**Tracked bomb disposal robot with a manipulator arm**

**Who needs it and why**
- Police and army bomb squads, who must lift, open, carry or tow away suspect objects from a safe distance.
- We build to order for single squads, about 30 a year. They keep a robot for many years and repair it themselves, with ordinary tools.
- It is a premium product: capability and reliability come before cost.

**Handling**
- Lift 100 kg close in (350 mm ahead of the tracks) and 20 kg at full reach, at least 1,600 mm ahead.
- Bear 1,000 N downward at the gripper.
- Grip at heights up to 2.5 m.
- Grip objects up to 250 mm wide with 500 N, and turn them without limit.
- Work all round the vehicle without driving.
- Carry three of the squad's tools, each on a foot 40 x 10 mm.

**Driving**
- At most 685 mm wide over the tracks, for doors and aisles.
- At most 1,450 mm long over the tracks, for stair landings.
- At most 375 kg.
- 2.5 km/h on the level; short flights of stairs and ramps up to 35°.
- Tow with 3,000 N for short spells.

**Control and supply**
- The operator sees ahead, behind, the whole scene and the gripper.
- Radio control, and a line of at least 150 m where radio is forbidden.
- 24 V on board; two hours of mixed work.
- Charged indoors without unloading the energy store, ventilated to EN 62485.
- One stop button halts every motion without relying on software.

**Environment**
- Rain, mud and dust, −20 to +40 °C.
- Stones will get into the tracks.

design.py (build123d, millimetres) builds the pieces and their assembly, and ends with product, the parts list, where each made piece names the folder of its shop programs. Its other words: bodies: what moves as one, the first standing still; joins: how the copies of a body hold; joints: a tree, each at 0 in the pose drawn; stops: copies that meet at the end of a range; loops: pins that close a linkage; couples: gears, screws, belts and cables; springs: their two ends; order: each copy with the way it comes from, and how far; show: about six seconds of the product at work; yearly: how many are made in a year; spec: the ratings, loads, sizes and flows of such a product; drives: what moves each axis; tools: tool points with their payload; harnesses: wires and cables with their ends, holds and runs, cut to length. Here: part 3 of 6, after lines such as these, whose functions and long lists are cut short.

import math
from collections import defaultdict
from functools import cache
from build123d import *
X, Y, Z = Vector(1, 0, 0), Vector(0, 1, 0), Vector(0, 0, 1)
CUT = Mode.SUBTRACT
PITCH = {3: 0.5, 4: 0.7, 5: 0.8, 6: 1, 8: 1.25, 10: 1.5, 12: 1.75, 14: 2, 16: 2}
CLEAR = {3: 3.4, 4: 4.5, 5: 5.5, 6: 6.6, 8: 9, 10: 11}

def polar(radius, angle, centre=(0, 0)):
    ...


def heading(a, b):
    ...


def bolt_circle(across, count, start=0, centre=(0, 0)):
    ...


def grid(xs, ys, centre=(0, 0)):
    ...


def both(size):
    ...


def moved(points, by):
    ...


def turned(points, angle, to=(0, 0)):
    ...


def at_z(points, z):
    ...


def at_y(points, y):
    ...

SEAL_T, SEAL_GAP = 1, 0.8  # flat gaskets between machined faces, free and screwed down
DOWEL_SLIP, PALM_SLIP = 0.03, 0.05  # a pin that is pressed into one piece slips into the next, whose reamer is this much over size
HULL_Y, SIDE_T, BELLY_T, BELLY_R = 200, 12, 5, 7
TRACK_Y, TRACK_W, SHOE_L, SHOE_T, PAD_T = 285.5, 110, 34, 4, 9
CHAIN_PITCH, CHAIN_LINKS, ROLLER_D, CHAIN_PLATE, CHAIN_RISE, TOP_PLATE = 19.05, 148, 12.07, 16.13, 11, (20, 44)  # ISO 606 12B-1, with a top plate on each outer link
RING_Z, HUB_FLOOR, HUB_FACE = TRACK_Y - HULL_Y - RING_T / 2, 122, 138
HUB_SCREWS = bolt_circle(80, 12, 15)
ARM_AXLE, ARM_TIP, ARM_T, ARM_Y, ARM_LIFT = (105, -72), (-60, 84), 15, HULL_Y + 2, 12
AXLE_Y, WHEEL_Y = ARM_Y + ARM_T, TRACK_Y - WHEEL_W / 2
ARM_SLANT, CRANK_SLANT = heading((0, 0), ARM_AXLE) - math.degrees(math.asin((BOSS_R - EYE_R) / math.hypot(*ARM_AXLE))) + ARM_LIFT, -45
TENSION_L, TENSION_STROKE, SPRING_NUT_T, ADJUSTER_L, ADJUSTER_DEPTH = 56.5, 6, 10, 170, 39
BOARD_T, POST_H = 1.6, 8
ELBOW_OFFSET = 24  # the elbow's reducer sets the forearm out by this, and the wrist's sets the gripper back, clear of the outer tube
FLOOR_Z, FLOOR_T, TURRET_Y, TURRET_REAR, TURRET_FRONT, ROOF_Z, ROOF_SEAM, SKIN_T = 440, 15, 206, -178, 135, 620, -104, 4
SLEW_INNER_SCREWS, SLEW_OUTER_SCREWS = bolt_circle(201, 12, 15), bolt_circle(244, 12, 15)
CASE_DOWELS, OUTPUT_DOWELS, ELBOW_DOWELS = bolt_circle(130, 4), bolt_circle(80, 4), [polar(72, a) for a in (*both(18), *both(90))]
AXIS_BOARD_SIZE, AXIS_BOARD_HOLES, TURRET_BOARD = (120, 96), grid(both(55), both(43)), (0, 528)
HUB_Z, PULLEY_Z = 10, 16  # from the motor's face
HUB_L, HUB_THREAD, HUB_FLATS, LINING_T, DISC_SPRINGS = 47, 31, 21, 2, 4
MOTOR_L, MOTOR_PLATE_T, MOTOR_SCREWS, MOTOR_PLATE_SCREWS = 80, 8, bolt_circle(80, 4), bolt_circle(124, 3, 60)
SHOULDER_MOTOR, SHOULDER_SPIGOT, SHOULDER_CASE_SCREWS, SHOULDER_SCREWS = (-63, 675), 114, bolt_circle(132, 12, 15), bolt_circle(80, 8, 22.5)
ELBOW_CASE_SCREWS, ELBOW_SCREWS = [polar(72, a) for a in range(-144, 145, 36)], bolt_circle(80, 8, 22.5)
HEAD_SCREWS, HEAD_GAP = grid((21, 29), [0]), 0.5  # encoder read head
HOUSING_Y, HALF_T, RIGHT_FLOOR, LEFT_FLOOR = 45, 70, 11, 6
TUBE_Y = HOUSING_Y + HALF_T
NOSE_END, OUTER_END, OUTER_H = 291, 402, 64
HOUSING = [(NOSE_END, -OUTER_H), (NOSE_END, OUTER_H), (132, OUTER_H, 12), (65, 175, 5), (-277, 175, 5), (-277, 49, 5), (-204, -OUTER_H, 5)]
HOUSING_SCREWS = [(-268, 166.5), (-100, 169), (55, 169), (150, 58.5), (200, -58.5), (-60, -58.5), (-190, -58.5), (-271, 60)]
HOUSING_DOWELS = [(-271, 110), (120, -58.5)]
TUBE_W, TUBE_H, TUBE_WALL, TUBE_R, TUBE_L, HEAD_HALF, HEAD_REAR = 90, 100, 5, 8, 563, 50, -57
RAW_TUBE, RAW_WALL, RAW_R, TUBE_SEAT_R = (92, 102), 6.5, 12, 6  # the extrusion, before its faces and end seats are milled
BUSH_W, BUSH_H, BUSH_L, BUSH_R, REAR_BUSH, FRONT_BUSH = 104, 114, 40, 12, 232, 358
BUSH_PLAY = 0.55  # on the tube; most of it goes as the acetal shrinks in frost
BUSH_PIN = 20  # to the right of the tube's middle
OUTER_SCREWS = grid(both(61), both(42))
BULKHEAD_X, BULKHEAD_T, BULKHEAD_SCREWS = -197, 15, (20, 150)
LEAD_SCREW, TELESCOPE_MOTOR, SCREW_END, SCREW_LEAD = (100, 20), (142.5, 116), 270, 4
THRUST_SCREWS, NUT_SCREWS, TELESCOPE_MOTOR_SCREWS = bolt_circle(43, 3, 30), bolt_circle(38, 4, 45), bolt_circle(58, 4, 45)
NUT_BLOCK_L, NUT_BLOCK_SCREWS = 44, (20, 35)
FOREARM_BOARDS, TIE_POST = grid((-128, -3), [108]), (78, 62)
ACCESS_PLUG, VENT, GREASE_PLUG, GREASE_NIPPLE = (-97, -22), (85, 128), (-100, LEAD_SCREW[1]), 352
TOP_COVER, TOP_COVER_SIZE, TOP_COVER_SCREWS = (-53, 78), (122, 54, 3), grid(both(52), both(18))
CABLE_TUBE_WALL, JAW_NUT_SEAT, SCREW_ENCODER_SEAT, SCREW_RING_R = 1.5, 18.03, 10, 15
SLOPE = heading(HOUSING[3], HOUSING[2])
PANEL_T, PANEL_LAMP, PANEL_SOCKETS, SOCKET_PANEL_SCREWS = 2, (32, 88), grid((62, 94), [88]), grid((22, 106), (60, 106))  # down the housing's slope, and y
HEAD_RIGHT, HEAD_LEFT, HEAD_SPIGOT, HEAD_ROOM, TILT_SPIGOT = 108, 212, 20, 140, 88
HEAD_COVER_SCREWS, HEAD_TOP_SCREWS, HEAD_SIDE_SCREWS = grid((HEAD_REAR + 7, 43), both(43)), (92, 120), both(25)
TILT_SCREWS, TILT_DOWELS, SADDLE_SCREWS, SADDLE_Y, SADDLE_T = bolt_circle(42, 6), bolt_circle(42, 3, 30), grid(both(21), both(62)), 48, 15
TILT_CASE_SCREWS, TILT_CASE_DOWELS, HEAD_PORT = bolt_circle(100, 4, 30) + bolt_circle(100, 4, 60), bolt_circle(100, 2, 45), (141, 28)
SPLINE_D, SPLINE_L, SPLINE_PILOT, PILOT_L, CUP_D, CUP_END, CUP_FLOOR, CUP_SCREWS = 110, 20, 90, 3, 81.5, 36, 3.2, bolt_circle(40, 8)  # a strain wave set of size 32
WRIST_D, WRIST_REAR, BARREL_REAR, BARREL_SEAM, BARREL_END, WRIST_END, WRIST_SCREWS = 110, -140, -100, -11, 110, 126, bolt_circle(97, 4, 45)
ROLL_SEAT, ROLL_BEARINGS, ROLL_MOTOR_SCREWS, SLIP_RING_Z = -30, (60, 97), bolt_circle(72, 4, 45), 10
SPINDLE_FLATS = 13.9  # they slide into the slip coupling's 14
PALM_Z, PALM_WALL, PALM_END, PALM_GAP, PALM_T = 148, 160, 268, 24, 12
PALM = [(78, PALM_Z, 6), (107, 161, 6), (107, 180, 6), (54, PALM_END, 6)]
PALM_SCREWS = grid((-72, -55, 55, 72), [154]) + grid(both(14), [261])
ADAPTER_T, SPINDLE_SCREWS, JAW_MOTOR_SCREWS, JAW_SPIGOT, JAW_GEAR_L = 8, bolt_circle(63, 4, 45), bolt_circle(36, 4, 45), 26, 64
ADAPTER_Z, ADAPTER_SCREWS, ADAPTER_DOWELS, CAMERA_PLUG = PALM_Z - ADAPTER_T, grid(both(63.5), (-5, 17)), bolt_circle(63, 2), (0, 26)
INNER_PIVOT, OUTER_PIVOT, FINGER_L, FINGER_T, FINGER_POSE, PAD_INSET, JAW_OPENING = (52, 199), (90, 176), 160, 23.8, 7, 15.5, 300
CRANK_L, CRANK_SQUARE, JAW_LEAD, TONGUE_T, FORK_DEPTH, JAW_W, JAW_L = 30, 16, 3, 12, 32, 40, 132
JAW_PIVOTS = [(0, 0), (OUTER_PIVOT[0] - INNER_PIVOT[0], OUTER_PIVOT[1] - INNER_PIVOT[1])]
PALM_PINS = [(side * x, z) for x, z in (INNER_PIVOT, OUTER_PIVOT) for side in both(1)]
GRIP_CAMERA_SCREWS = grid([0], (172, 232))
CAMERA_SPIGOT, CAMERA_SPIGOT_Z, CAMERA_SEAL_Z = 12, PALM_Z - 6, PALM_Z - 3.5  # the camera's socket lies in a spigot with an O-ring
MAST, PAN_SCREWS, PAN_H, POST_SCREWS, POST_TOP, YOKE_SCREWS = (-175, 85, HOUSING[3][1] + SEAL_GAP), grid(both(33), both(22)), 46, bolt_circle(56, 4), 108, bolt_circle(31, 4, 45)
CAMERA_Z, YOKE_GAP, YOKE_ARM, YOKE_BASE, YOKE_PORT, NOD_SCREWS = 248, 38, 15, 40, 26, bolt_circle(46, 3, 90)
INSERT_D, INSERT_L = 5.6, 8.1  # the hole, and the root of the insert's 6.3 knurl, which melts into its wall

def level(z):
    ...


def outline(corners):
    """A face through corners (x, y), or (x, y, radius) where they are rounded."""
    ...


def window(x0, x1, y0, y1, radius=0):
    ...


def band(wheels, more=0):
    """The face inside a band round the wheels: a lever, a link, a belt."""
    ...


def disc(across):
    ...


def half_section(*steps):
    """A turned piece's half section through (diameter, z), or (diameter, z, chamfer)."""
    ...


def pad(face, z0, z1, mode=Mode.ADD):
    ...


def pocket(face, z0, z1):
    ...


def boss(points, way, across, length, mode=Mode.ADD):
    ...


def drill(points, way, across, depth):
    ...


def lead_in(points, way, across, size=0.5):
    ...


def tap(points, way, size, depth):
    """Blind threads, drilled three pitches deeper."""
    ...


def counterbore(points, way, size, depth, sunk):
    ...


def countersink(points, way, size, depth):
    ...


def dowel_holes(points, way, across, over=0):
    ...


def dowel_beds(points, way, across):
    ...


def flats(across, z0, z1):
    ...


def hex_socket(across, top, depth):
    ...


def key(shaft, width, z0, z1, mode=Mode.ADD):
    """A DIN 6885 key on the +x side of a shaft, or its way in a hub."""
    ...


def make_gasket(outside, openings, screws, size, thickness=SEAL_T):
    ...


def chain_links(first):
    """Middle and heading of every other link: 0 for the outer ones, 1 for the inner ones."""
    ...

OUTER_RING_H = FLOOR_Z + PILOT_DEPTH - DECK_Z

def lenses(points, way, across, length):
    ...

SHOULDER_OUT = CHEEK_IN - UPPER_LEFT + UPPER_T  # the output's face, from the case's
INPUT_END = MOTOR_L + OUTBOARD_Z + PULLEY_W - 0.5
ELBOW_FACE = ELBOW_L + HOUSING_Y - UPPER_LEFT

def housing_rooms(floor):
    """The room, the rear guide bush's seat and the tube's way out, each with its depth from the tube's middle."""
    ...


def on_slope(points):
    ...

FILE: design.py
def make_right_housing():
    top = HOUSING[3][1]
    with BuildPart() as part:
        pad(outline(HOUSING), 0, HALF_T)
        for room, depth in housing_rooms(RIGHT_FLOOR):
            pocket(room, 0, depth)
        for out in both(Y):
            drill([(REAR_BUSH + BUSH_L / 2, out.Y * OUTER_H, BUSH_PIN)], -out, 6, OUTER_H - BUSH_H / 2)  # M6
        dowel_beds(at_z(OUTPUT_DOWELS, HALF_T), -Z, 8)
        drill([(0, 0, 0)], Z, 45, HALF_T)  # H7
        lead_in([(0, 0, HALF_T)], -Z, 45)
        drill(at_z(ELBOW_SCREWS, HALF_T), -Z, CLEAR[8], RIGHT_FLOOR)
        countersink(at_z(grid([BULKHEAD_X - BULKHEAD_T / 2], BULKHEAD_SCREWS), HALF_T), -Z, 6, RIGHT_FLOOR)
        tap(at_z([p for board in FOREARM_BOARDS for p in moved(AXIS_BOARD_HOLES, board)], HALF_T - RIGHT_FLOOR), Z, 3, 5)
        tap([(*TIE_POST, HALF_T - RIGHT_FLOOR)], Z, 5, 7)
        tap(at_z(HOUSING_SCREWS, 0), Z, 5, 12)
        drill(at_z(HOUSING_DOWELS, 0), Z, 5, 10)  # H7
        tap([(NOSE_END, z, y) for y, z in OUTER_SCREWS if y > 0], -X, 8, 20)
        drill([(x, top, TUBE_Y - y) for x, y in moved(PAN_SCREWS, MAST)], -Y, 5, 12)  # M5
        drill([(MAST[0], top, TUBE_Y - MAST[1])], -Y, 24, 12)  # cable way
        drill(on_slope(PANEL_SOCKETS), polar(1, SLOPE - 90), 12, 14)  # M12
        tap(on_slope(SOCKET_PANEL_SCREWS), polar(1, SLOPE - 90), 4, 7)
        drill(on_slope([PANEL_LAMP]), polar(1, SLOPE - 90), 8, 14)  # M8
        drill([(HOUSING[4][0], VENT[1], TUBE_Y - VENT[0])], X, 12, 12)  # M12
        drill([(*GREASE_PLUG, HALF_T)], -Z, 5, RIGHT_FLOOR)  # M5
        tap([(x, top, TUBE_Y - y) for x, y in moved(TOP_COVER_SCREWS, TOP_COVER)], -Y, 4, 8)
    return part.part


def make_left_housing():
    with BuildPart() as part:
        pad(outline(HOUSING), 0, HALF_T - SEAL_GAP)
        for room, depth in housing_rooms(LEFT_FLOOR):
            pocket(room, HALF_T - depth, HALF_T)
        countersink(at_z(grid([BULKHEAD_X - BULKHEAD_T / 2], BULKHEAD_SCREWS), 0), Z, 6, LEFT_FLOOR)
        counterbore(at_z(HOUSING_SCREWS, 0), Z, 5, HALF_T, 20)
        drill(at_z(HOUSING_DOWELS[1:], HALF_T), -Z, 5, 10)  # H7
        with BuildSketch(level(HALF_T)), Locations(HOUSING_DOWELS[0]):
            SlotOverall(6, 5, rotation=heading(*HOUSING_DOWELS))  # takes up the scatter in the dowels' distance
        extrude(amount=-10, mode=CUT)
        tap([(NOSE_END, z, HALF_T - y) for y, z in OUTER_SCREWS if y > 0], -X, 8, 20)
    return part.part


def make_housing_gasket():
    return make_gasket(outline(HOUSING), [room for room, _ in housing_rooms(0)], HOUSING_SCREWS + HOUSING_DOWELS, 5)


def make_top_cover():
    """It covers the seat for accessories on the housing's top."""
    length, width, thick = TOP_COVER_SIZE
    with BuildPart() as part:
        with BuildSketch():
            RectangleRounded(length, width, 4)
        extrude(amount=thick)
        countersink(at_z(TOP_COVER_SCREWS, thick), -Z, 4, thick)
    return part.part


def make_grease_nipple():
    with BuildPart() as part:
        with BuildSketch():
            RegularPolygon(3.5, 6, major_radius=False)
        extrude(amount=3)
        revolve(half_section((0, -5.5), (6, -5.5, 0.5), (6, 3), (4.8, 4.5), (4.8, 6), (6.5, 7), (6.5, 8), (3.5, 10), (0, 10)), Axis.Z)  # DIN 71412 A
    return part.part


def make_panel_lamp():
    with BuildPart() as part:
        revolve(half_section((0, -16), (8, -16), (8, 0), (10, 0), (10, 3, 0.5), (6, 3), (6, 7, 1.5), (0, 7)), Axis.Z)
    return part.part


def make_socket_panel():
    with BuildPart() as part:
        pad(window(16, 112, 54, 112, 4), 0, PANEL_T)
        drill(at_z(PANEL_SOCKETS, 0), Z, 12.5, PANEL_T)
        drill(at_z([PANEL_LAMP], 0), Z, 8.5, PANEL_T)
        drill(at_z(SOCKET_PANEL_SCREWS, 0), Z, CLEAR[4], PANEL_T)
    return part.part


def make_tool_socket():
    with BuildPart() as part:
        revolve(half_section((0, -16), (12, -16), (12, 0), (21, 0), (21, 4), (16, 4), (16, 10), (19, 10), (19, 22, 2), (0, 22)), Axis.Z)
    return part.part


def make_vent():
    with BuildPart() as part:
        revolve(half_section((0, -11), (12, -11), (12, 0), (30, 0), (30, 14, 3), (0, 14)), Axis.Z)
        drill([(0, 0, -11)], Z, 7, 20)
        for way in (X, Y):
            drill([Z * 5 - way * 15], way, 5, 30)
    return part.part


def make_outer_tube():
    length = OUTER_END - NOSE_END
    with BuildPart() as part:
        with BuildSketch():
            RectangleRounded(2 * HALF_T, 2 * OUTER_H, 3)
            RectangleRounded(TUBE_W + 6, TUBE_H + 6, 11, mode=CUT)
        extrude(amount=length)
        pocket(window(*both(BUSH_W / 2), *both(BUSH_H / 2), BUSH_R), FRONT_BUSH - NOSE_END, length)
        counterbore(at_z(OUTER_SCREWS, length), -Z, 8, length, length - 62)
        for out in both(Y):
            drill([(-BUSH_PIN, out.Y * OUTER_H, FRONT_BUSH - NOSE_END + BUSH_L / 2)], -out, 6, OUTER_H - BUSH_H / 2)  # M6
        drill([(0, OUTER_H, GREASE_NIPPLE - NOSE_END)], -Y, 6, OUTER_H - TUBE_H / 2)  # M6
    return part.part


def make_guide_bush():
    with BuildPart() as part:
        with BuildSketch():
            RectangleRounded(BUSH_W - 0.1, BUSH_H - 0.1, BUSH_R)
            RectangleRounded(TUBE_W + BUSH_PLAY, TUBE_H + BUSH_PLAY, TUBE_R, mode=CUT)
        extrude(amount=BUSH_L)
        for out in both(Y):
            drill([(-BUSH_PIN, out.Y * BUSH_H / 2, BUSH_L / 2)], -out, 6.2, 10)
    return part.part


def make_wiper():
    with BuildPart() as part:
        with BuildSketch():
            RectangleRounded(BUSH_W, BUSH_H, BUSH_R)
            RectangleRounded(TUBE_W - 2, TUBE_H - 2, TUBE_R - 1, mode=CUT)  # the tube squeezes it by an eighth
        extrude(amount=OUTER_END - FRONT_BUSH - BUSH_L)
    return part.part


def make_bulkhead():
    right, left = HOUSING_Y + RIGHT_FLOOR, TUBE_Y + HALF_T - LEFT_FLOOR
    with BuildPart() as part:
        pad(window(right, left, -10, 158, 2), 0, BULKHEAD_T)
        drill([(*LEAD_SCREW, 0)], Z, 22, BULKHEAD_T)
        with BuildSketch(), Locations(LEAD_SCREW):  # for the screw's encoder
            Circle(SCREW_RING_R + 2)
            add(window(-9, 9, 0, 66, 7))
        extrude(amount=SCREW_ENCODER_SEAT, mode=CUT)
        drill(at_z(moved([(0, 58)], LEAD_SCREW), 0), Z, 10, BULKHEAD_T)
        drill(at_z(moved([(0, SCREW_RING_R + HEAD_GAP + x) for x, _ in HEAD_SCREWS], LEAD_SCREW), 0), Z, 3, BULKHEAD_T)  # M3
        drill(at_z(moved(THRUST_SCREWS, LEAD_SCREW), 0), Z, 5, BULKHEAD_T)  # M5
        drill([(*TELESCOPE_MOTOR, 0)], Z, 45, BULKHEAD_T)  # H7
        lead_in([(*TELESCOPE_MOTOR, BULKHEAD_T)], -Z, 45)
        counterbore(at_z(moved(TELESCOPE_MOTOR_SCREWS, TELESCOPE_MOTOR), 0), Z, 5, BULKHEAD_T, 6)
        for edge, way in ((right, X), (left, -X)):
            tap([(edge, z, BULKHEAD_T / 2) for z in BULKHEAD_SCREWS], way, 6, 12)
    return part.part


def make_telescope_motor():
    with BuildPart() as part:
        revolve(half_section((0, -140), (40, -140, 2), (40, -122), (62, -122, 2), (62, -36), (66, -36, 1), (66, 0), (44.96, 0), (44.96, 4, 0.5), (12.06, 4), (12.06, -40), (0, -40)), Axis.Z)
        drill(at_z(TELESCOPE_MOTOR_SCREWS, 0), -Z, 5, 12)
    return part.part


THRUST_L, SCREW_L = 20, SCREW_END - BULKHEAD_X


def make_thrust_bearing():
    with BuildPart() as part:
        revolve(half_section((20.1, 0), (55, 0, 0.5), (55, THRUST_L, 0.5), (20.1, THRUST_L), (20.1, 13), (25.1, 10), (20.1, 7)), Axis.Z)
        counterbore(at_z(THRUST_SCREWS, THRUST_L), -Z, 5, THRUST_L, 6)
    return part.part


def make_thrust_inner_ring():
    with BuildPart() as part:
        revolve(half_section((12, -PULLEY_Z), (20, -PULLEY_Z), (20, 7), (25, 10), (20, 13), (20, THRUST_L), (12, THRUST_L)), Axis.Z)
    return part.part


def make_lead_screw():
    with BuildPart() as part:
        revolve(half_section((0, -40), (10, -40, 0.8), (10, -29), (12, -29), (12, THRUST_L), (20, THRUST_L), (20, SCREW_L, 2), (0, SCREW_L)), Axis.Z)  # DIN 103 Tr20x4
        pocket(window(3.5, 7, -2, 2), -28.1, -17.9)
        tap([(0, 0, SCREW_L)], -Z, 8, 16)
    return part.part


def make_screw_key():
    with BuildPart() as part:
        pad(window(3.5, 7.5, -2, 2), -28, -18)
    return part.part


def make_lead_nut():
    with BuildPart() as part:
        revolve(half_section((20.1, -6), (47, -6), (47, 0), (27.96, 0), (27.96, 40, 0.5), (20.1, 40)), Axis.Z)
        drill(at_z(NUT_SCREWS, 0), -Z, CLEAR[4], 6)
    return part.part


def make_nut_block():
    right, top = TUBE_Y - TUBE_W / 2 + TUBE_WALL - LEAD_SCREW[0], TUBE_H / 2 - TUBE_WALL - LEAD_SCREW[1]
    with BuildPart() as part:
        pad(window(right, 23, -23, top, TUBE_SEAT_R + 1), 0, NUT_BLOCK_L)
        drill([(0, 0, 0)], Z, 28, NUT_BLOCK_L)  # H7
        lead_in([(0, 0, 0)], Z, 28)
        tap(at_z(NUT_SCREWS, 0), Z, 4, 11)
        drill([(0, top, z) for z in NUT_BLOCK_SCREWS], -Y, 6, top)  # M6
        drill([(right, 0, z) for z in NUT_BLOCK_SCREWS], X, 6, -right)  # M6
    return part.part


TUBE_REAR = HEAD_REAR - TUBE_L
HEAD_SCREW_X = HEAD_REAR - HEAD_SPIGOT / 2
NUT_TOP_SCREWS, NUT_SIDE_SCREWS = (grid(NUT_BLOCK_SCREWS, [v], (TUBE_REAR, 0)) for v in LEAD_SCREW)


def make_inner_tube():
    with BuildPart() as part:
        with BuildSketch(Plane.YZ.offset(TUBE_REAR)):
            RectangleRounded(*RAW_TUBE, RAW_R)
            RectangleRounded(*[side - 2 * RAW_WALL for side in RAW_TUBE], RAW_R - RAW_WALL, mode=CUT)
            Rectangle(TUBE_W, TUBE_H, mode=Mode.INTERSECT)  # h9, for the guide bushes
        extrude(amount=TUBE_L)
        for x, depth in ((TUBE_REAR, NUT_BLOCK_L + 1), (HEAD_REAR, -HEAD_SPIGOT - 1)):
            with BuildSketch(Plane.YZ.offset(x)):
                RectangleRounded(TUBE_W - 2 * TUBE_WALL, TUBE_H - 2 * TUBE_WALL, TUBE_SEAT_R)
            extrude(amount=depth, mode=CUT)
        countersink(at_z(moved(NUT_TOP_SCREWS + grid([HEAD_SCREW_X], HEAD_TOP_SCREWS), (0, -TUBE_Y)), TUBE_H / 2), -Z, 6, RAW_WALL)
        countersink(at_y(NUT_SIDE_SCREWS + grid([HEAD_SCREW_X], HEAD_SIDE_SCREWS), -TUBE_W / 2), Y, 6, RAW_WALL)
        drill(at_y([ACCESS_PLUG], -TUBE_W / 2), Y, 36, RAW_WALL)
    return part.part


def make_access_plug():
    with BuildPart() as part:
        revolve(half_section((0, 0), (35.95, 0, 0.5), (35.95, TUBE_WALL - 0.3, 0.3), (28, TUBE_WALL - 0.3), (28, 3), (0, 3)), Axis.Z)
    return part.part


# ---------------------------------------------------------------- wrist


def head_room():
    return window(HEAD_REAR + 5, HEAD_HALF - 5, *both(HEAD_HALF - 5), 28)


def make_wrist_head():
    rear = HEAD_REAR - HEAD_SPIGOT
    with BuildPart() as part:
        with BuildSketch(Plane.XZ.offset(-HEAD_LEFT)):
            add(outline([(HEAD_REAR, -HEAD_HALF), (HEAD_HALF, -HEAD_HALF, 7), (HEAD_HALF, HEAD_HALF, 7), (HEAD_REAR, HEAD_HALF)]))
        extrude(amount=HEAD_LEFT - HEAD_RIGHT)
        with BuildSketch(Plane.YZ.offset(rear)), Locations((TUBE_Y, 0)):
            RectangleRounded(TUBE_W - 2 * TUBE_WALL - 0.1, TUBE_H - 2 * TUBE_WALL - 0.1, TUBE_SEAT_R + 1)
        extrude(amount=HEAD_SPIGOT)
        # the tilt drive's seat, the cable room and its way in
        drill([(0, HEAD_RIGHT, 0)], Y, TILT_SPIGOT, HEAD_ROOM - HEAD_RIGHT)  # H7
        drill([(0, HEAD_RIGHT, 0)], Y, SPLINE_PILOT, PILOT_L + 1)  # H7
        with BuildSketch(Plane.XZ.offset(-HEAD_LEFT)):
            add(head_room())
        extrude(amount=HEAD_LEFT - HEAD_ROOM, mode=CUT)
        drill([(rear, *HEAD_PORT)], X, 24, 40)
        tap(at_y(TILT_CASE_SCREWS, HEAD_RIGHT), Y, 5, 15)
        dowel_beds(at_y(TILT_CASE_DOWELS, HEAD_RIGHT), Y, 5)
        tap(at_y(HEAD_COVER_SCREWS, HEAD_LEFT), -Y, 5, 10)
        tap(at_z(grid([HEAD_SCREW_X], HEAD_TOP_SCREWS), TUBE_H / 2 - TUBE_WALL), -Z, 6, 13)
        tap(at_y(grid([HEAD_SCREW_X], HEAD_SIDE_SCREWS), TUBE_Y - TUBE_W / 2 + TUBE_WALL), Y, 6, 13)
    return part.part


def make_head_cover():
    with BuildPart() as part:
        pad(window(HEAD_REAR, HEAD_HALF, *both(HEAD_HALF), 7), 0, SKIN_T)
        drill(at_z(HEAD_COVER_SCREWS, 0), Z, CLEAR[5], SKIN_T)
    return part.part


def make_head_gasket():
    return make_gasket(window(HEAD_REAR, HEAD_HALF, *both(HEAD_HALF), 7), [head_room()], HEAD_COVER_SCREWS, 5)


# The tilt drive, with z out of the head's face. A housed unit of this torque is 142 across, so the bare gear set runs in the maker's own case
TILT_FACE = HEAD_RIGHT + ELBOW_OFFSET - SADDLE_Y - SADDLE_T
TILT_GEAR_END, TILT_MOTOR_END, TILT_BRAKE_END, TILT_END, TILT_BRAKE_SCREWS = -PILOT_L - 1, -40, -56, -63, bolt_circle(59, 3)
TILT_BEARING, TILT_BEARING_L, TILT_FLANGE, TILT_NOSE, TILT_TUBE_D, TILT_TUBE_END = CUP_END + 4, 13, 57, TILT_FACE - 3, 22, 48


def make_tilt_reducer():
    """The circular spline; its teeth and the cup's are left off"""
    pilot = SPLINE_PILOT - 0.03
    with BuildPart() as part:
        revolve(half_section(
            (CUP_D + 0.1, -PILOT_L), (pilot, -PILOT_L, 0.4), (pilot, 0), (SPLINE_D, 0, 0.4), (SPLINE_D, SPLINE_L, 0.4), (pilot, SPLINE_L),
            (pilot, SPLINE_L + PILOT_L, 0.4), (CUP_D + 0.1, SPLINE_L + PILOT_L)), Axis.Z)
        drill(at_z(TILT_CASE_SCREWS, 0), Z, CLEAR[5], SPLINE_L)
        dowel_holes(at_z(TILT_CASE_DOWELS, 0), Z, 5)
    return part.part


def make_tilt_output():
    """The flexible cup."""
    with BuildPart() as part:
        revolve(half_section(
            (CUP_D - 2, 0), (CUP_D, 0), (CUP_D, CUP_END - 1.5, 0.5), (52, CUP_END - 1.5), (52, CUP_END), (26, CUP_END), (26, CUP_END - CUP_FLOOR),
            (54, CUP_END - CUP_FLOOR), (54, CUP_END - 2.5), (CUP_D - 2, CUP_END - 2.5)), Axis.Z)
        drill(at_z(CUP_SCREWS, CUP_END), -Z, CLEAR[8], CUP_FLOOR)
    return part.part


def make_tilt_input():
    """The wave generator, drawn round"""
    with BuildPart() as part:
        revolve(half_section((34.03, 2, 0.5), (CUP_D - 2.1, 2, 1), (CUP_D - 2.1, 16, 1), (34.03, 16)), Axis.Z)
        key(34, 4, 2, 16, CUT)
    return part.part


def make_tilt_motor():
    """Its collar stops on the floor of the spline's pilot."""
    case, collar = TILT_SPIGOT - 0.06, SPLINE_PILOT - 0.2
    with BuildPart() as part:
        revolve(half_section(
            (34.1, TILT_MOTOR_END), (case, TILT_MOTOR_END, 0.5), (case, TILT_GEAR_END), (collar, TILT_GEAR_END), (collar, -PILOT_L - 0.1),
            (84, -PILOT_L - 0.1), (84, TILT_GEAR_END), (34.1, TILT_GEAR_END)), Axis.Z)
        drill(at_z(TILT_BRAKE_SCREWS, TILT_MOTOR_END), Z, 3, 6)
    return part.part


def make_tilt_motor_shaft():
    with BuildPart() as part:
        revolve(half_section((26, TILT_BRAKE_END + 1), (34, TILT_BRAKE_END + 1), (34, -PILOT_L), (38, -PILOT_L), (38, 2), (34, 2), (34, 16, 0.5), (26, 16)), Axis.Z)
        pad(window(16, 18.5, -2, 2), 3, 15)
    return part.part


def make_tilt_case():
    shoulder = TILT_BEARING + TILT_BEARING_L
    with BuildPart() as part:
        revolve(half_section(
            (SPLINE_PILOT, SPLINE_L, 0.5), (SPLINE_D, SPLINE_L, 0.5), (SPLINE_D, TILT_FLANGE, 0.5), (90, TILT_FLANGE), (90, TILT_NOSE, 1),
            (75, TILT_NOSE, 0.5), (75, shoulder + 4), (80, shoulder + 4), (80, shoulder), (SPLINE_PILOT, shoulder)), Axis.Z)  # H7 for the bearing, H8 for the seal
        drill(at_z(TILT_CASE_SCREWS, SPLINE_L), Z, CLEAR[5], TILT_FLANGE - SPLINE_L)
    return part.part


def make_tilt_spacer():
    with BuildPart() as part:
        revolve(half_section((84, SPLINE_L + PILOT_L, 0.3), (SPLINE_PILOT - 0.2, SPLINE_L + PILOT_L, 0.3), (SPLINE_PILOT - 0.2, TILT_BEARING, 0.3), (84, TILT_BEARING, 0.3)), Axis.Z)
    return part.part


def make_tilt_hub():
    groove, seat_d = TILT_BEARING + TILT_BEARING_L, TILT_TUBE_D + 0.1
    with BuildPart() as part:
        revolve(half_section(
            (seat_d, CUP_END - 3), (25.97, CUP_END - 3, 0.4), (25.97, CUP_END), (68, CUP_END, 0.5), (68, TILT_BEARING, 0.3), (59.97, TILT_BEARING),
            (59.97, groove), (57, groove), (57, groove + 2.15), (59.97, groove + 2.15),  # groove for a circlip DIN 471 60 x 2
            (59.97, TILT_FACE, 1), (23.96, TILT_FACE), (23.96, TILT_FACE + 3, 0.5), (19, TILT_FACE + 3, 0.5), (19, TILT_TUBE_END), (seat_d, TILT_TUBE_END)), Axis.Z)
        tap(at_z(CUP_SCREWS, CUP_END), Z, 8, 13.5)
        tap(at_z(TILT_SCREWS, TILT_FACE), -Z, 6, 10)
        dowel_holes(at_z(TILT_DOWELS, TILT_FACE), -Z, 5)
    return part.part


def make_tilt_cable_tube():
    bore = TILT_TUBE_D - 2 * CABLE_TUBE_WALL
    with BuildPart() as part:
        revolve(half_section((bore, TILT_END, 0.5), (TILT_TUBE_D, TILT_END, 0.3), (TILT_TUBE_D, TILT_TUBE_END, 0.3), (bore, TILT_TUBE_END, 0.5)), Axis.Z)
    return part.part


def make_tilt_brake():
    with BuildPart() as part:
        revolve(half_section((34.1, TILT_BRAKE_END), (66, TILT_BRAKE_END, 0.5), (66, TILT_MOTOR_END), (34.1, TILT_MOTOR_END)), Axis.Z)
        drill(at_z(TILT_BRAKE_SCREWS, TILT_BRAKE_END), Z, CLEAR[3], TILT_MOTOR_END - TILT_BRAKE_END)
    return part.part


def make_tilt_encoder():
    with BuildPart() as part:
        revolve(half_section((TILT_TUBE_D + 0.2, TILT_END), (52, TILT_END, 0.5), (52, TILT_BRAKE_END), (TILT_TUBE_D + 0.2, TILT_BRAKE_END)), Axis.Z)
    return part.part


def make_wrist_saddle():
    with BuildPart() as part:
        with BuildSketch():
            RectangleRounded(58, 146, 8)
        extrude(amount=SADDLE_T)
        drill([(0, 0, 0)], Z, 24, SADDLE_T)  # H7
        lead_in([(0, 0, 0)], Z, 24)
        counterbore(at_z(TILT_SCREWS, SADDLE_T), -Z, 6, SADDLE_T, 7)
        dowel_holes(at_z(TILT_DOWELS, 0), Z, 5, DOWEL_SLIP)
        counterbore(at_z(SADDLE_SCREWS, 0), Z, 6, SADDLE_T, 8)
    return part.part


def make_cable_grip(bundle):
    with BuildPart() as part:
        revolve(half_section((bundle, 0), (23, 0), (24, 2), (26.2, 3.5), (26.2, 4.5), (24, 6), (23, 8), (bundle, 8)), Axis.Z)
    return part.part


def make_wrist_barrel():
    with BuildPart() as part:
        revolve(half_section(
            (84, BARREL_REAR, 0.5), (WRIST_D, BARREL_REAR, 0.5), (WRIST_D, BARREL_END, 0.5), (85, BARREL_END, 0.5), (85, ROLL_BEARINGS[0]), (80, ROLL_BEARINGS[0]),
            (80, ROLL_SEAT + 8), (50, ROLL_SEAT + 8), (50, ROLL_SEAT, 0.5), (84, ROLL_SEAT)), Axis.Z)
        with BuildSketch(Plane.XZ), Locations((WRIST_D / 2, BARREL_SEAM)):  # the seam round its middle is a groove
            Rectangle(1.6, 2)
        revolve(axis=Axis.Z, mode=CUT)
        pocket(window(-40, 40, SADDLE_Y, 60), -74, 74)
        drill([(0, SADDLE_Y, 0)], -Y, 22, 14)  # cable way
        drill(at_y(SADDLE_SCREWS, SADDLE_Y), -Y, 6, 18)  # M6
        drill(at_z(ROLL_MOTOR_SCREWS, ROLL_SEAT), Z, 4, 8)  # M4
        drill([(0, 34.5, ROLL_SEAT)], Z, 10, 8)  # cable way
        drill([(WRIST_D / 2, 0, SLIP_RING_Z + 12)], -X, 6, 17)  # M6
        tap(at_z(WRIST_SCREWS, BARREL_REAR), Z, 5, 12)
        tap(at_z(WRIST_SCREWS, BARREL_END), -Z, 5, 12)
    return part.part


def make_wrist_cap():
    high = BARREL_REAR - SEAL_GAP - WRIST_REAR
    with BuildPart() as part:
        revolve(half_section((0, high - 5), (78, high - 5), (78, -3), (83.94, -3, 0.5), (83.94, 0), (WRIST_D, 0, 0.5), (WRIST_D, high, 1), (0, high)), Axis.Z)
        counterbore(at_z(WRIST_SCREWS, high), -Z, 5, high, 10)
    return part.part


def make_cap_gasket():
    return make_gasket(disc(WRIST_D), [disc(84.5)], WRIST_SCREWS, 5)


def make_wrist_ring():
    high = WRIST_END - BARREL_END
    with BuildPart() as part:
        revolve(half_section((78, 0, 0.5), (WRIST_D, 0, 0.5), (WRIST_D, high, 1), (80, high, 0.5), (80, high - 8), (78, high - 8)), Axis.Z)
        counterbore(at_z(WRIST_SCREWS, high), -Z, 5, high, 6)
    return part.part


def make_roll_spindle():
    first, flange = ROLL_BEARINGS[0], WRIST_END + 1
    with BuildPart() as part:
        revolve(half_section(
            (0, -7), (18, -7, 0.5), (18, 6), (35, 6, 0.5), (35, 38), (60, 38, 1.5), (60, first - 2.15), (57, first - 2.15), (57, first), (60, first),  # groove for a circlip DIN 471 60 x 2
            (60, BARREL_END), (68, BARREL_END, 1), (68, flange), (76, flange, 0.5), (76, ADAPTER_Z, 0.5), (50, ADAPTER_Z, 0.5), (50, 44), (28, 44, 0.5), (28, 10), (0, 10)), Axis.Z)
        flats(SPINDLE_FLATS, -7, 6)
        drill(at_z(grid([0], both(21.5)), 38), Z, 6.5, 6)  # cable ways
        drill(at_z([CAMERA_PLUG], ADAPTER_Z), -Z, CAMERA_SPIGOT, 12)  # room for the camera's plug
        tap(at_z(SPINDLE_SCREWS, ADAPTER_Z), -Z, 6, 9)
        drill(at_z(ADAPTER_DOWELS, ADAPTER_Z), -Z, 6, 9)  # H7
    return part.part


def make_circlip():
    with BuildPart() as part:
        with BuildSketch():
            with Locations((-1, 0)):
                Circle(33.3)
            with Locations(*grid([32.5], both(6))):
                Circle(3.7)
                Circle(1.25, mode=CUT)
            Circle(28.5, mode=CUT)
            add(window(0, 40, -2.5, 2.5), mode=CUT)
        extrude(amount=2)
    return part.part


def make_roll_spacer(bore, outside):
    length = ROLL_BEARINGS[1] - ROLL_BEARINGS[0] - 13
    with BuildPart() as part:
        revolve(half_section((bore, 0, 0.3), (outside, 0, 0.3), (outside, length, 0.3), (bore, length, 0.3)), Axis.Z)
    return part.part


def make_inner_spacer():
    return make_roll_spacer(60.2, 67)


def make_outer_spacer():
    return make_roll_spacer(78, 84.8)


def make_roll_motor():
    with BuildPart() as part:
        revolve(half_section((0, -98), (40, -98, 2), (40, -50), (60, -50, 2), (60, -5), (82, -5), (82, 0), (49.96, 0), (49.96, 4, 0.5), (14.06, 4), (14.06, -25), (0, -25)), Axis.Z)
        drill(at_z(ROLL_MOTOR_SCREWS, 0), -Z, CLEAR[4], 5)
        pocket(window(-8, 8, 30, 45), -5, 0)
    return part.part


def make_roll_motor_shaft():
    with BuildPart() as part:
        revolve(half_section((0, -24.9), (14, -24.9), (14, 22, 0.5), (0, 22)), Axis.Z)
        flats(11, 10, 22)
    return part.part


def make_slip_coupling():
    with BuildPart() as part:
        revolve(half_section((0, 0), (42, 0, 1), (42, 14, 1), (32, 14), (32, 26, 1), (0, 26)), Axis.Z)
        for z, across, over_flats in ((0, 14, 11), (12.5, 18, 14)):
            with BuildSketch(level(z)):
                Circle(across / 2 + 0.02)
                Rectangle(20, over_flats + 0.04, mode=Mode.INTERSECT)
            extrude(amount=26, mode=CUT)
    return part.part


def make_slip_ring_stator():
    with BuildPart() as part:
        revolve(half_section((52.1, 0), (68, 0), (68, 24), (52.1, 24), (52.1, 14), (55.1, 12), (52.1, 10)), Axis.Z)
        pad(window(33, 39, -5, 5), 6, 18)
    return part.part


def make_slip_ring_rotor():
    with BuildPart() as part:
        revolve(half_section((35.1, 0), (52, 0), (52, 10), (55, 12), (52, 14), (52, 24), (35.1, 24)), Axis.Z)
    return part.part


def make_set_screw(length=16):
    with BuildPart() as part:
        revolve(half_section((0, -length), (6, -length, 0.6), (6, 0), (0, 0)), Axis.Z)
        hex_socket(3, 0, 3)
    return part.part


# ---------------------------------------------------------------- gripper


def palm_outline():
    return outline(PALM + [(-x, z, r) for x, z, r in PALM[::-1]])


def make_gripper_adapter():
    """It holds the jaw drive in the spindle; the palm is screwed to it from behind, beside the wrist."""
    with BuildPart() as part:
        with BuildSketch() as plan:
            RectangleRounded(144, 48, 6)
            Circle(38)
            fillet(plan.vertices().filter_by_position(Axis.X, -38, 38), 8)
        extrude(amount=ADAPTER_T)
        drill([(0, 0, 0)], Z, JAW_SPIGOT, ADAPTER_T)  # H7
        lead_in([(0, 0, 0)], Z, JAW_SPIGOT)
        countersink(at_z(JAW_MOTOR_SCREWS, ADAPTER_T), -Z, 4, ADAPTER_T)
        countersink(at_z(SPINDLE_SCREWS, ADAPTER_T), -Z, 6, ADAPTER_T)
        drill(at_z(ADAPTER_SCREWS, 0), Z, CLEAR[6], ADAPTER_T)
        drill(at_z(ADAPTER_DOWELS, 0), Z, 6 + DOWEL_SLIP, ADAPTER_T)  # H7
        drill(at_z([CAMERA_PLUG], 0), Z, CAMERA_SPIGOT, ADAPTER_T)  # H8
        lead_in(at_z([CAMERA_PLUG], ADAPTER_T), -Z, CAMERA_SPIGOT)
    return part.part


def make_gripper_body():
    top, middle = PALM_T + PALM_GAP, PALM_T + PALM_GAP / 2
    with BuildPart() as part:
        pad(palm_outline(), 0, top)
        with BuildSketch(level(PALM_T)):
            add(outline([(-130, 140), (-84, 140), (-84, PALM_WALL, 4), (84, PALM_WALL, 4), (84, 140), (130, 140), (130, 280), (-130, 280)]))
            add(window(-19.5, 19.5, PALM_END - 14, PALM_END + 8, 3), mode=CUT)
        extrude(amount=PALM_GAP, mode=CUT)
        drill(at_z(PALM_PINS, PALM_T), -Z, 10, 9.5)  # H7, blind here and in the cover
        tap(at_z(PALM_SCREWS, top), -Z, 5, 12)
        drill(at_z(GRIP_CAMERA_SCREWS, 0), Z, 5, PALM_T)  # M5
        drill([(0, PALM_Z, middle)], Y, 20, PALM_WALL - PALM_Z)
        tap([(x, PALM_Z, middle - y) for x, y in ADAPTER_SCREWS], Y, 6, 14)
        drill([(x, PALM_Z, middle) for x, _ in ADAPTER_DOWELS], Y, 6 + DOWEL_SLIP, 9)  # H7
        pocket(window(-7, 7, PALM_Z - 10, PALM_Z + 15, 4), 0, 8)  # for the camera's spigot
    return part.part


def make_gripper_cover():
    with BuildPart() as part:
        pad(palm_outline(), 0, PALM_T)
        drill(at_z(PALM_PINS, 0), Z, 10 + PALM_SLIP, 8)  # H7
        counterbore(at_z(PALM_SCREWS, PALM_T), -Z, 5, PALM_T, 5)
    return part.part


def make_outer_link(crank=False):
    head = polar(CRANK_L, 90 + CRANK_SQUARE)
    with BuildPart() as part:
        with BuildSketch() as side:
            add(band([(0, 0, 12), (FINGER_L, 0, 12)]))
            if crank:
                add(band([(0, 0, 5), (*head, 5)]))
                with Locations(head):
                    Circle(8)
                fillet([v for v in side.vertices() if abs(abs(v.X * head[1] - v.Y * head[0]) / CRANK_L - 5) < 0.01], 3.5)
        extrude(amount=FINGER_T / 2, both=True)
        pocket(window(FINGER_L - FORK_DEPTH, FINGER_L + 15, -15, 15), *both(TONGUE_T / 2 + 0.1))
        drill([(0, 0, -FINGER_T / 2)], Z, 10.05, FINGER_T)  # reamed to run on the pin
        drill([(FINGER_L, 0, -FINGER_T / 2)], Z, 9.97, FINGER_T)  # reamed tight for the pin
    return part.part


def make_inner_link():
    return make_outer_link(crank=True)


JAW_FACE, JAW_HOLES = 4 - PAD_INSET, (58, 82)


def make_jaw():
    with BuildPart() as part:
        with BuildSketch():
            add(outline([(JAW_FACE, -6, 8), (42, -38.5, 9), (54, -22, 9), (22, 32, 15), (4, 50, 15), (0, JAW_L, 3), (JAW_FACE, JAW_L)]))
        extrude(amount=JAW_W / 2, both=True)
        for z0, z1 in ((-JAW_W / 2, -TONGUE_T / 2), (TONGUE_T / 2, JAW_W / 2)):
            pocket(window(-20, 60, -45, 14), z0, z1)
        drill(at_z(JAW_PIVOTS, -TONGUE_T / 2), Z, 10.05, TONGUE_T)  # reamed to run on the pins
        drill([(JAW_FACE, y, 0) for y in JAW_HOLES], X, 14, 20)  # take the pegs of a tool's grip
    return part.part

def make_jaw_pad():
    with BuildPart() as part:
        with BuildSketch():
            add(window(18, JAW_L, *both(JAW_W / 2), 2))
            with Locations(*grid(JAW_HOLES, [0])):
                Circle(7.5, mode=CUT)
        extrude(amount=4)
    return part.part


YOKE_HALF = 15


def make_jaw_yoke():
    with BuildPart() as part:
        with BuildSketch():
            RectangleRounded(56, 2 * YOKE_HALF, 2)
            add([window(side * 13, side * 40, *both(8.04), 4.5) for side in both(1)], mode=CUT)
        extrude(amount=FINGER_T / 2, both=True)
        drill([(0, -YOKE_HALF, 0)], Y, JAW_NUT_SEAT, 2 * YOKE_HALF)
    return part.part


def make_jaw_motor():
    """Encoder and motor, a gear of 15 N m, and in the spigot a needle thrust bearing of 25 kN; a full grip takes 9 N m and 7.8 kN."""
    spigot = JAW_SPIGOT - 0.04
    with BuildPart() as part:
        revolve(half_section((0, -129), (26, -129, 1), (26, -JAW_GEAR_L), (42, -JAW_GEAR_L, 1), (42, 0), (spigot, 0), (spigot, 7.5, 0.5), (12.06, 7.5), (12.06, -12), (0, -12)), Axis.Z)
        drill(at_z(JAW_MOTOR_SCREWS, 0), -Z, 4, 10)
    return part.part


def make_jaw_screw():
    with BuildPart() as part:
        revolve(half_section((0, -11.9), (12, -11.9), (12, 96, 1), (0, 96)), Axis.Z)  # DIN 103 Tr12x3
    return part.part


def make_jaw_nut():
    with BuildPart() as part:
        revolve(half_section((12.06, -YOKE_HALF), (18, -YOKE_HALF, 0.5), (18, YOKE_HALF), (23, YOKE_HALF), (23, YOKE_HALF + 4), (12.06, YOKE_HALF + 4)), Axis.Z)
    return part.part


def make_gripper_camera():
    with BuildPart() as part:
        pad(window(-30, 30, PALM_Z + 1, 250, 3), 0, 40)
        lenses(at_y(grid(both(38), [21]), PALM_Z + 14), Y, 40, 100)
        lenses([(0, 250, 21)], Y, 24, 6)
        for across, start, stop in ((CAMERA_SPIGOT - 0.06, CAMERA_SPIGOT_Z, CAMERA_SEAL_Z - 1), (9.6, CAMERA_SEAL_Z - 1, CAMERA_SEAL_Z + 1), (CAMERA_SPIGOT - 0.06, CAMERA_SEAL_Z + 1, PALM_Z + 5)):
            boss([(0, start, CAMERA_PLUG[1] - PALM_GAP / 2 - PALM_T)], Y, across, stop - start)
        counterbore(at_z(GRIP_CAMERA_SCREWS, 40), -Z, 5, 40, 10)
    return part.part


GRIP_HALF = INNER_PIVOT[0] + FINGER_L * math.sin(math.radians(FINGER_POSE)) - PAD_INSET


def make_xray_set():
    """The load: grip, swivel and carrying frame, with the source above the imaging plate."""
    with BuildPart() as part:
        pad(window(*both(GRIP_HALF), 372, 505, 3), -35, 35)
        pad(window(-28, 100, 502, 578, 4), -40, 40)
        boss([(38, 570, 0)], Y, 22, 60)
        with BuildSketch():
            add([window(-112, 186, 622, 1008, 6), window(-130, 208, 622, 636, 2), window(-160, 236, 808, 832, 8), window(-128, 4, 1000, 1034, 4)])
            add(window(-94, 168, 638, 990, 4), mode=CUT)
        extrude(amount=20, both=True)
        pad(window(-100, 172, 655, 788, 16), -75, 75)
        pad(window(-102, 166, 794, 992, 12), -55, 55)
        chamfer(part.edges().group_by(Axis.Z)[0] + part.edges().group_by(Axis.Z)[-1], 8)
    return part.part


# ---------------------------------------------------------------- camera mast


def make_pan_actuator():
    with BuildPart() as part:
        pad(window(-39, 39, -34, 34, 6), 0, 6)
        revolve(half_section((0, 6), (68, 6), (68, 36, 1), (40.06, 36), (40.06, 20), (0, 20)), Axis.Z)
        drill(at_z(PAN_SCREWS, 0), Z, CLEAR[5], 6)
    return part.part


def make_pan_gasket():
    """It closes round the cable way on the right housing alone, clear of the split."""
    return make_gasket(window(-39, 39, -29, 29, 6), [disc(36)], PAN_SCREWS, 5)


def make_pan_output():
    with BuildPart() as part:
        revolve(half_section((0, 20.1), (40, 20.1), (40, 37), (68, 37), (68, PAN_H, 0.5), (0, PAN_H)), Axis.Z)
        drill(at_z(POST_SCREWS, PAN_H), -Z, 5, 8)
    return part.part


def make_camera_post():
    high = POST_TOP - PAN_H
    with BuildPart() as part:
        revolve(half_section((20, 0, 0.5), (70, 0, 0.5), (70, 6, 0.5), (42, 6), (42, high, 0.5), (20, high, 0.5)), Axis.Z)
        drill(at_z(POST_SCREWS, 0), Z, CLEAR[5], 6)
        tap(at_z(YOKE_SCREWS, high), -Z, 4, 12)
    return part.part


def make_threaded_insert():
    with BuildPart() as part:
        revolve(half_section((4, -INSERT_L), (INSERT_D, -INSERT_L, 0.4), (INSERT_D, 0), (4, 0)), Axis.Z)
    return part.part


def make_camera_yoke():
    axis, outside = CAMERA_Z - POST_TOP, YOKE_GAP + YOKE_ARM
    with BuildPart() as part:
        with BuildSketch(Plane.XZ):
            add(outline([(-30, 0, 6), (30, 0, 6), (30, axis + 30, 30), (-30, axis + 30, 30)]))
        extrude(amount=outside, both=True)
        fillet(part.edges().group_by(Axis.Y)[0] + part.edges().group_by(Axis.Y)[-1], 2)
        with BuildSketch(Plane.YZ):
            add(window(*both(YOKE_GAP), YOKE_BASE, axis + 50, 8))
        extrude(amount=30, both=True, mode=CUT)
        drill([(0, 0, 0)], Z, 18, YOKE_BASE)
        counterbore(at_z(YOKE_SCREWS, YOKE_BASE), -Z, 4, YOKE_BASE, YOKE_BASE - 15)
        drill([(0, -outside, axis)], Y, 10.2, YOKE_ARM)
        drill([(0, outside, axis)], -Y, 20, YOKE_ARM)
        drill([(0, outside, YOKE_PORT)], -Y, 10, outside)  # cable way
        drill(at_y([(x, axis - z) for x, z in NOD_SCREWS], outside), -Y, CLEAR[4], YOKE_ARM)
        drill(at_y([(x, axis - z) for x, z in NOD_SCREWS], outside), -Y, INSERT_D, INSERT_L + 1)
    return part.part


def make_nod_actuator():
    with BuildPart() as part:
        revolve(half_section((12.06, 0), (56, 0), (56, 30, 3), (0, 30), (0, 15), (12.06, 15)), Axis.Z)
        counterbore(at_z(NOD_SCREWS, 30), -Z, 4, 30, 18)
    return part.part


def make_nod_shaft():
    with BuildPart() as part:
        revolve(half_section((0, -YOKE_ARM - 12), (12, -YOKE_ARM - 12, 0.5), (12, 14.9), (0, 14.9)), Axis.Z)
        flats(10, -YOKE_ARM - 12, -YOKE_ARM)
    return part.part


def make_overview_camera():
    half = YOKE_GAP - 0.8
    with BuildPart() as part:
        with BuildSketch(Plane.YZ.offset(-59)):
            add(window(-half, half, -25, 53, 14))
        extrude(amount=120)
        lenses([(61, 0, 14)], X, 62, 22)
        pad(window(15, 50, -10, 10), 50, 60)
        lenses([(2, 0, 76)], X, 44, 80)
        drill([(0, -half, 0)], Y, 8, 15)
        with BuildSketch(Plane.XZ.offset(-half)):
            Circle(6.02)
            Rectangle(20, 10.04, mode=Mode.INTERSECT)
        extrude(amount=12, mode=CUT)
    return part.part


# ================================================================ list of pieces

AL, AL_SHEET, AL_HARD, STEEL, ALLOY = "aluminium 6061-T6", "aluminium 5052-H32", "aluminium 7075-T6", "structural steel S355", "alloy steel 42CrMo4"
ACETAL = "acetal (POM)"
BLACK, GREY, OLIVE, SILVER = "#1f2123 paint", "#55534f paint", "#5c594e paint", "#7c7f86 paint"
TAN, DRAB, BRONZE, SAND = (colour + " anodised" for colour in ("#8a7758", "#5c594e", "#76694f", "#a39c88"))
PIECES = {}


def made(name, material, finish, **words):
    PIECES[name] = {"folder": name.lower().replace(" ", "_"), "material": material, "finish": finish, **words}


def bought(name, unit, finish=None, grams=None, material="steel", **words):
    PIECES[name] = {"bought": unit, **({"finish": finish, "grams": grams, "material": material} if finish else {}), **words}


def threads(points, way, size, length, male=False, pitch=None):
    return [{"male": male, "d": size, "pitch": pitch or PITCH[size], "from": list(p), "to": list(Vector(p) + way * length)} for p in points]


for name in ("Hull side", "Cross beam", "Rear hatch", "Deck", "Lashing lug", "Towing eye", "Hood rail", "Magazine bracket", "Buffer seat", "Roller boss", "Power shelf", "Control shelf", "Clamp post", "Stop box"):
    made(name, AL, BLACK)
for name in ("Belly plate", "Nose plate", "Hood", "Hood side", "Right hood side", "Battery tray", "Fibre guide"):
    made(name, AL_SHEET, BLACK)
for name in ("Wheel", "Return roller"):
    made(name, AL, "#55534f anodised")
for name in ("Wheel tyre", "Roller tyre"):
    made(name, "TPU", "#55534f rubber")
made("Sprocket hub", AL, GREY)
for name in ("Battery clamp", "Bearing spacer", "Magazine plate", "Tool cradle"):
    made(name, AL, "aluminium")
made("Main board", "FR4", "green plastic")
made("Battery pad", "foam", "black rubber")
made("Post pad", "foam", "black rubber")
made("Deck gasket", "rubber EPDM", "black rubber")
made("Tool keeper", "stainless steel 304", "stainless steel")
made("Track shoe", ALLOY, "zinc steel")
made("Track pad", "rubber NR", "black rubber")
made("Sprocket ring", "wear steel 450 HB", "zinc steel")
made("Wheel cap", ACETAL, "#2a2a2c plastic")
made("Roller cap", ACETAL, "#2a2a2c plastic")
made("Stub axle", ALLOY, "zinc steel", threads=threads([(0, 0, 0)], -Z, 14, ARM_T, True))
for name, finish, slant, way in (("Swing arm", BLACK, ARM_SLANT, Z), ("Left swing arm", BLACK, ARM_SLANT, -Z), ("Bell crank", OLIVE, CRANK_SLANT, Z), ("Left bell crank", OLIVE, CRANK_SLANT, -Z)):
    made(name, STEEL, finish, threads=threads(at_z(turned([ARM_AXLE], -slant), 0), way, 14, ARM_T))
made("Pivot stud", ALLOY, "zinc steel")
made("Strut post", ALLOY, "zinc steel")
made("Spring nut", ALLOY, "zinc steel", threads=threads([(0, 0, 0)], -Z, 10, SPRING_NUT_T))
made("Tensioner guide", AL, TAN)
made("Tensioner rod", ALLOY, "chrome")
made("Idler carrier", AL_HARD, TAN, threads=threads([(0, 0, 1)], Z, 14, 16))
PIECES["Roller boss"]["threads"] = threads([(0, 0, 0)], Z, 14, AXLE_Y - HULL_Y)
TRACK_DRIVE = "wheel drive: DC motor 24 V 1000 W, spring brake, tachometer, sealed planetary gearbox 60:1 with flange seal"
bought("Track gearbox", TRACK_DRIVE, BLACK, 6500)
bought("Track gearbox output", TRACK_DRIVE, "steel", 2200, threads=threads(at_z(HUB_SCREWS, HUB_FLOOR), -Z, 8, 17))
bought("Track motor", TRACK_DRIVE, BLACK, 6000)
bought("Track brake", TRACK_DRIVE, "zinc steel", 1700)
bought("Track chain", "sealed roller chain 12B-1 of plated carbon steel, breaking load 29 kN, 148 links, with hardened top plates 20 x 44", "blackened steel", 5700,
       threads=[t for middle, angle in chain_links(0) for t in threads(at_z([polar(CHAIN_RISE + SHOE_T - 0.5, angle - 90, middle)], 0), Vector(*polar(1, angle + 90)), 6, 7)])
bought("Wheel bearing inner ring", "BEARING 6204")
bought("Wheel bearing outer ring", "BEARING 6204")
bought("Axle washer", "washer DIN 9021 M8", "stainless steel", 6)
bought("Lock washer", "wedge-lock washer pair 15.2 x 30.7 x 3.4", "zinc steel", 14)
bought("Nose seal", "self-adhesive sealing strip, 2 thick, cut to length and joined", "black rubber", 50, "rubber EPDM")
bought("Pivot bush", "flanged steel-backed PTFE bush 30 x 34 x 16", "steel", 30)
bought("Pivot seal", "O-ring 42 x 2.5", "black rubber", 1, "rubber NBR")
bought("Pivot nut", "ISO4032 M16")
bought("Shoulder screw", "shoulder screw ISO 7379 10 x 16, class 12.9", "zinc steel", 25, threads=threads([(0, 0, 0)], -Z, 8, 13, True))
bought("Strut screw", "shoulder screw 12 x 15 with M10 thread, class 12.9", "zinc steel", 36, threads=threads([(0, 0, 0)], -Z, 10, 15, True))
STRUT = "sealed spring strut 28 x 131, stroke 20.5 to an inner stop, 500 N preload, 95 N/mm"
bought("Strut cylinder", STRUT, "#3c3d3c paint", 260)
bought("Strut rod", STRUT, "chrome", 125)
bought("Wheel spring", "die spring ISO 10243 red, 32 x 76 free, 172 N/mm", "#c0281e paint", 190, "spring steel")
bought("Spring pin", "ISO2338 16x26")
bought("Tension spring", "die spring ISO 10243 red, 32 x 64 free, 212 N/mm", "#c0281e paint", 160, "spring steel")
bought("Adjusting screw", "hexagon screw M10x170, threaded to the head, class 10.9", "zinc steel", 100, threads=threads([(0, 0, 0)], -Z, 10, ADJUSTER_L, True))
bought("Adjuster lock nut", "ISO4035 M10")
bought("Rod bush", "steel-backed PTFE bush 20 x 23 x 25", "steel", 19)
bought("Rod wiper", "metal-cased rod wiper 20 x 26 x 4", "black rubber", 3, "rubber NBR")
bought("Rod cap", "rubber-covered end cap 26 x 4", "black rubber", 4, "rubber NBR")
bought("Battery", "lead-gel battery 12 V 70 Ah", "#55585c plastic", 22000, "ABS")
bought("Track amplifier", "four-quadrant motor amplifier 24 V 80 A with CAN, overvoltage clamp, brake output, and an enable input that cuts bridge and brake in hardware", "aluminium", 600, "aluminium")
bought("Contactor", "contactor 24 V 200 A, coil 12 V, with a linked auxiliary contact", "black plastic", 400, "PA6-GF30")
bought("Precharge resistor", "aluminium-housed resistor 33 ohm 25 W", "#a8894a anodised", 14, "aluminium")
bought("Main fuse", "bolt-down fuse 125 A 32 V in its holder", "black plastic", 90, "PA6-GF30")
bought("Arm fuse", "bolt-down fuse 60 A 32 V in its holder", "black plastic", 90, "PA6-GF30")
bought("Control fuse", "bolt-down fuse 10 A 32 V in its holder", "black plastic", 90, "PA6-GF30")
bought("Charge fuse", "bolt-down fuse 30 A 32 V in its holder", "black plastic", 90, "PA6-GF30")
bought("Isolator", "battery isolator switch 48 V 200 A, IP67", "black plastic", 220, "PA6-GF30")
bought("Charge socket", "charging socket 24 V 25 A with cap, IP67", OLIVE, 160, "aluminium")
bought("Fibre drum", "fibre drum 12 V, 200 m, with winder, level wind and media converter, and a relay with a 24 V coil that feeds the winder alone", "#33363a plastic", 3500, "ABS")
bought("Fibre eyelet", "polished trumpet eyelet, bore 6, for a 10 tube", "stainless steel", 20, "stainless steel 304")
bought("Battery vent", "labyrinth vent M40x1.5 with filter, 10 cm2 free, IP55", "black plastic", 18, "PA6", threads=threads([(0, 0, 0)], -Z, 40, 15, True, 1.5))
bought("Vent nut", "lock nut M40x1.5", "black plastic", 5, "PA6", threads=threads([(0, 0, 0)], Z, 40, 7, pitch=1.5))
bought("Ball plunger", "spring plunger M8x16 with ball, 30 to 60 N", "stainless steel", 4, "stainless steel 304", threads=threads([(0, 0, 0)], -Z, 8, 16, True))
bought("Long dowel", "ISO2338 6x24")
bought("Stop button", "emergency stop button 22 mm with short body, 2 NC, 24 V 3 A", "#c0281e plastic", 45, "PA6", threads=threads([(0, 0, 0)], -Z, 22, 14, True, 1))
bought("Stop button nut", "ring nut M22x1", "black plastic", 4, "PA6", threads=threads([(0, 0, 0)], Z, 22, 6, pitch=1))
bought("Board post", "hexagon spacer M3x8, male and female", "brass", 2, "brass", threads=threads([(0, 0, 0)], -Z, 3, 4, True) + threads([(0, 0, POST_H)], -Z, 3, 6))

for name in ("Turret floor", "Cheek plate", "Cheek rim", "Cheek front", "Turret front", "Lid ledge", "Roof rib", "Roof gusset", "Upper arm", "Motor can", "Cable cleat"):
    made(name, AL, BLACK)
for name in ("Cheek wall", "Cheek cover", "Turret back", "Turret lid", "Rear box", "Rear box side", "Conduit riser", "Riser side", "Arm cover"):
    made(name, AL_SHEET, BLACK)
made("Slew pinion", ALLOY, "blackened steel")
made("Motor plate", AL, "aluminium")
made("Clutch hub", "steel C45", "blackened steel", threads=threads([(0, 0, HUB_THREAD)], Z, 20, HUB_L - HUB_THREAD, True, 1))
made("Clutch plate", "stainless steel 304", "stainless steel")
for name in ("Cheek gasket", "Arm gasket", "Can gasket", "Front camera gasket", "Radio gasket"):
    made(name, "rubber EPDM", "black rubber")
made("Elbow cable tube", AL, "aluminium")
for name in ("Axis board", "Wrist axis board", "Mast axis board"):
    made(name, "FR4", "green plastic")
SLEWING_RING = "sealed four-point slewing ring 170 x 272 x 41 with centring spigots and internal gear, module 2.5, 70 teeth"
bought("Slewing inner ring", SLEWING_RING, "steel", 3000)
bought("Slewing outer ring", SLEWING_RING, "#5a4e40 paint", 4700, threads=threads(at_z(SLEW_OUTER_SCREWS, OUTER_RING_H), -Z, 8, 20))
SLEW_DRIVE = "sealed DC motor 24 V 200 W with angle gear 340:1, brake, slip clutch and multi-turn SSI output encoder"
bought("Slew gearmotor", SLEW_DRIVE, "#45484c paint", 3900)
bought("Slew motor shaft", SLEW_DRIVE, "steel", 450)
bought("Slew encoder", SLEW_DRIVE, "aluminium", 60, "aluminium")
JOINT_MOTOR = "disc motor 24 V 350 W with 5:1 planetary stage"
bought("Joint motor", JOINT_MOTOR, "#45484c paint", 2850, threads=threads(at_z(MOTOR_SCREWS, 0), -Z, 5, 12))
bought("Joint motor shaft", JOINT_MOTOR, "steel", 75)
bought("Friction lining", "clutch friction lining 20.2 x 40 x 2", "#5b4632 plastic", 4, "bakelite")
bought("Disc spring", "disc spring DIN 2093 C40, 2.3 free", "blackened steel", 7, "spring steel")
bought("Clutch nut", "self-locking shaft nut GUK M20x1 with nylon insert", "zinc steel", 25, threads=threads([(0, 0, 0)], Z, 20, 9.6, pitch=1))
bought("Clutch pulley", "flanged pulley HTD 5M-15, 28 teeth, bore 20", "steel", 155)
bought("Narrow clutch pulley", "flanged pulley HTD 5M-9, 28 teeth, bore 20", "steel", 115)
bought("Shoulder pulley", "pulley HTD 5M-15, 70 teeth, bore 20 with keyway", "aluminium", 450, "aluminium")
bought("Elbow pulley", "pulley HTD 5M-15, 40 teeth, bore 40 with keyway", "steel", 210)
bought("Shoulder belt", "toothed belt HTD 800-5M-15", "black rubber", 50, "rubber CR")
bought("Elbow belt", "toothed belt HTD 1790-5M-15", "black rubber", 110, "rubber CR")
SHOULDER_GEAR = "sealed three-stage planetary reducer 171:1, 1300 N m, case-hardened, with cross-roller bearing, absolute SSI output encoder and 12 N m spring brake on its input"
bought("Shoulder reducer", SHOULDER_GEAR, "steel", 6900, threads=threads(at_z(SHOULDER_CASE_SCREWS, 0), Z, 6, 14))
bought("Shoulder output", SHOULDER_GEAR, "steel", 2500, threads=threads(at_z(SHOULDER_SCREWS, SHOULDER_OUT), Z, 10, 22))
bought("Shoulder input", SHOULDER_GEAR, "steel", 650, threads=threads([(0, 0, INPUT_END)], -Z, 8, 16))
bought("Shoulder encoder", SHOULDER_GEAR, "black plastic", 110, "aluminium")
bought("Shoulder brake", SHOULDER_GEAR, "zinc steel", 1100)
ELBOW_GEAR = "sealed hollow-shaft strain wave reducer 160:1, size 40, 586 N m average and 841 peak, with flange seal, cross-roller bearing and 6 N m spring brake on its input"
bought("Elbow reducer", ELBOW_GEAR, "steel", 4200)
bought("Elbow output", ELBOW_GEAR, "steel", 1300, threads=threads(at_z(ELBOW_SCREWS, ELBOW_FACE), -Z, 8, 18))
bought("Elbow input", ELBOW_GEAR, "steel", 230)
bought("Elbow brake", ELBOW_GEAR, "zinc steel", 680)
bought("Elbow encoder ring", "magnetic encoder ring 30 x 40", "#3a3430 plastic", 15)
bought("Read head", "absolute encoder read head 5 V, SSI on RS-422, with a turn counter that it keeps without power", "black plastic", 8, "PA6")
bought("Long spacer", "hexagon spacer M5x80, male and female", "zinc steel", 54, threads=threads([(0, 0, 0)], -Z, 5, 10, True) + threads([(0, 0, MOTOR_L)], -Z, 5, 12))
bought("Tie post", "hexagon spacer M5x90 with a short stud", "zinc steel", 60, threads=threads([(0, 0, 0)], -Z, 5, 6, True))
bought("Conduit gland", "swivel conduit gland M20x1.5", "black plastic", 14, "PA6", threads=threads([(0, 0, 0)], -Z, 20, 14, True, 1.5))
bought("Gland nut", "lock nut M20x1.5", "black plastic", 3, "PA6", threads=threads([(0, 0, 0)], Z, 20, 6, pitch=1.5))
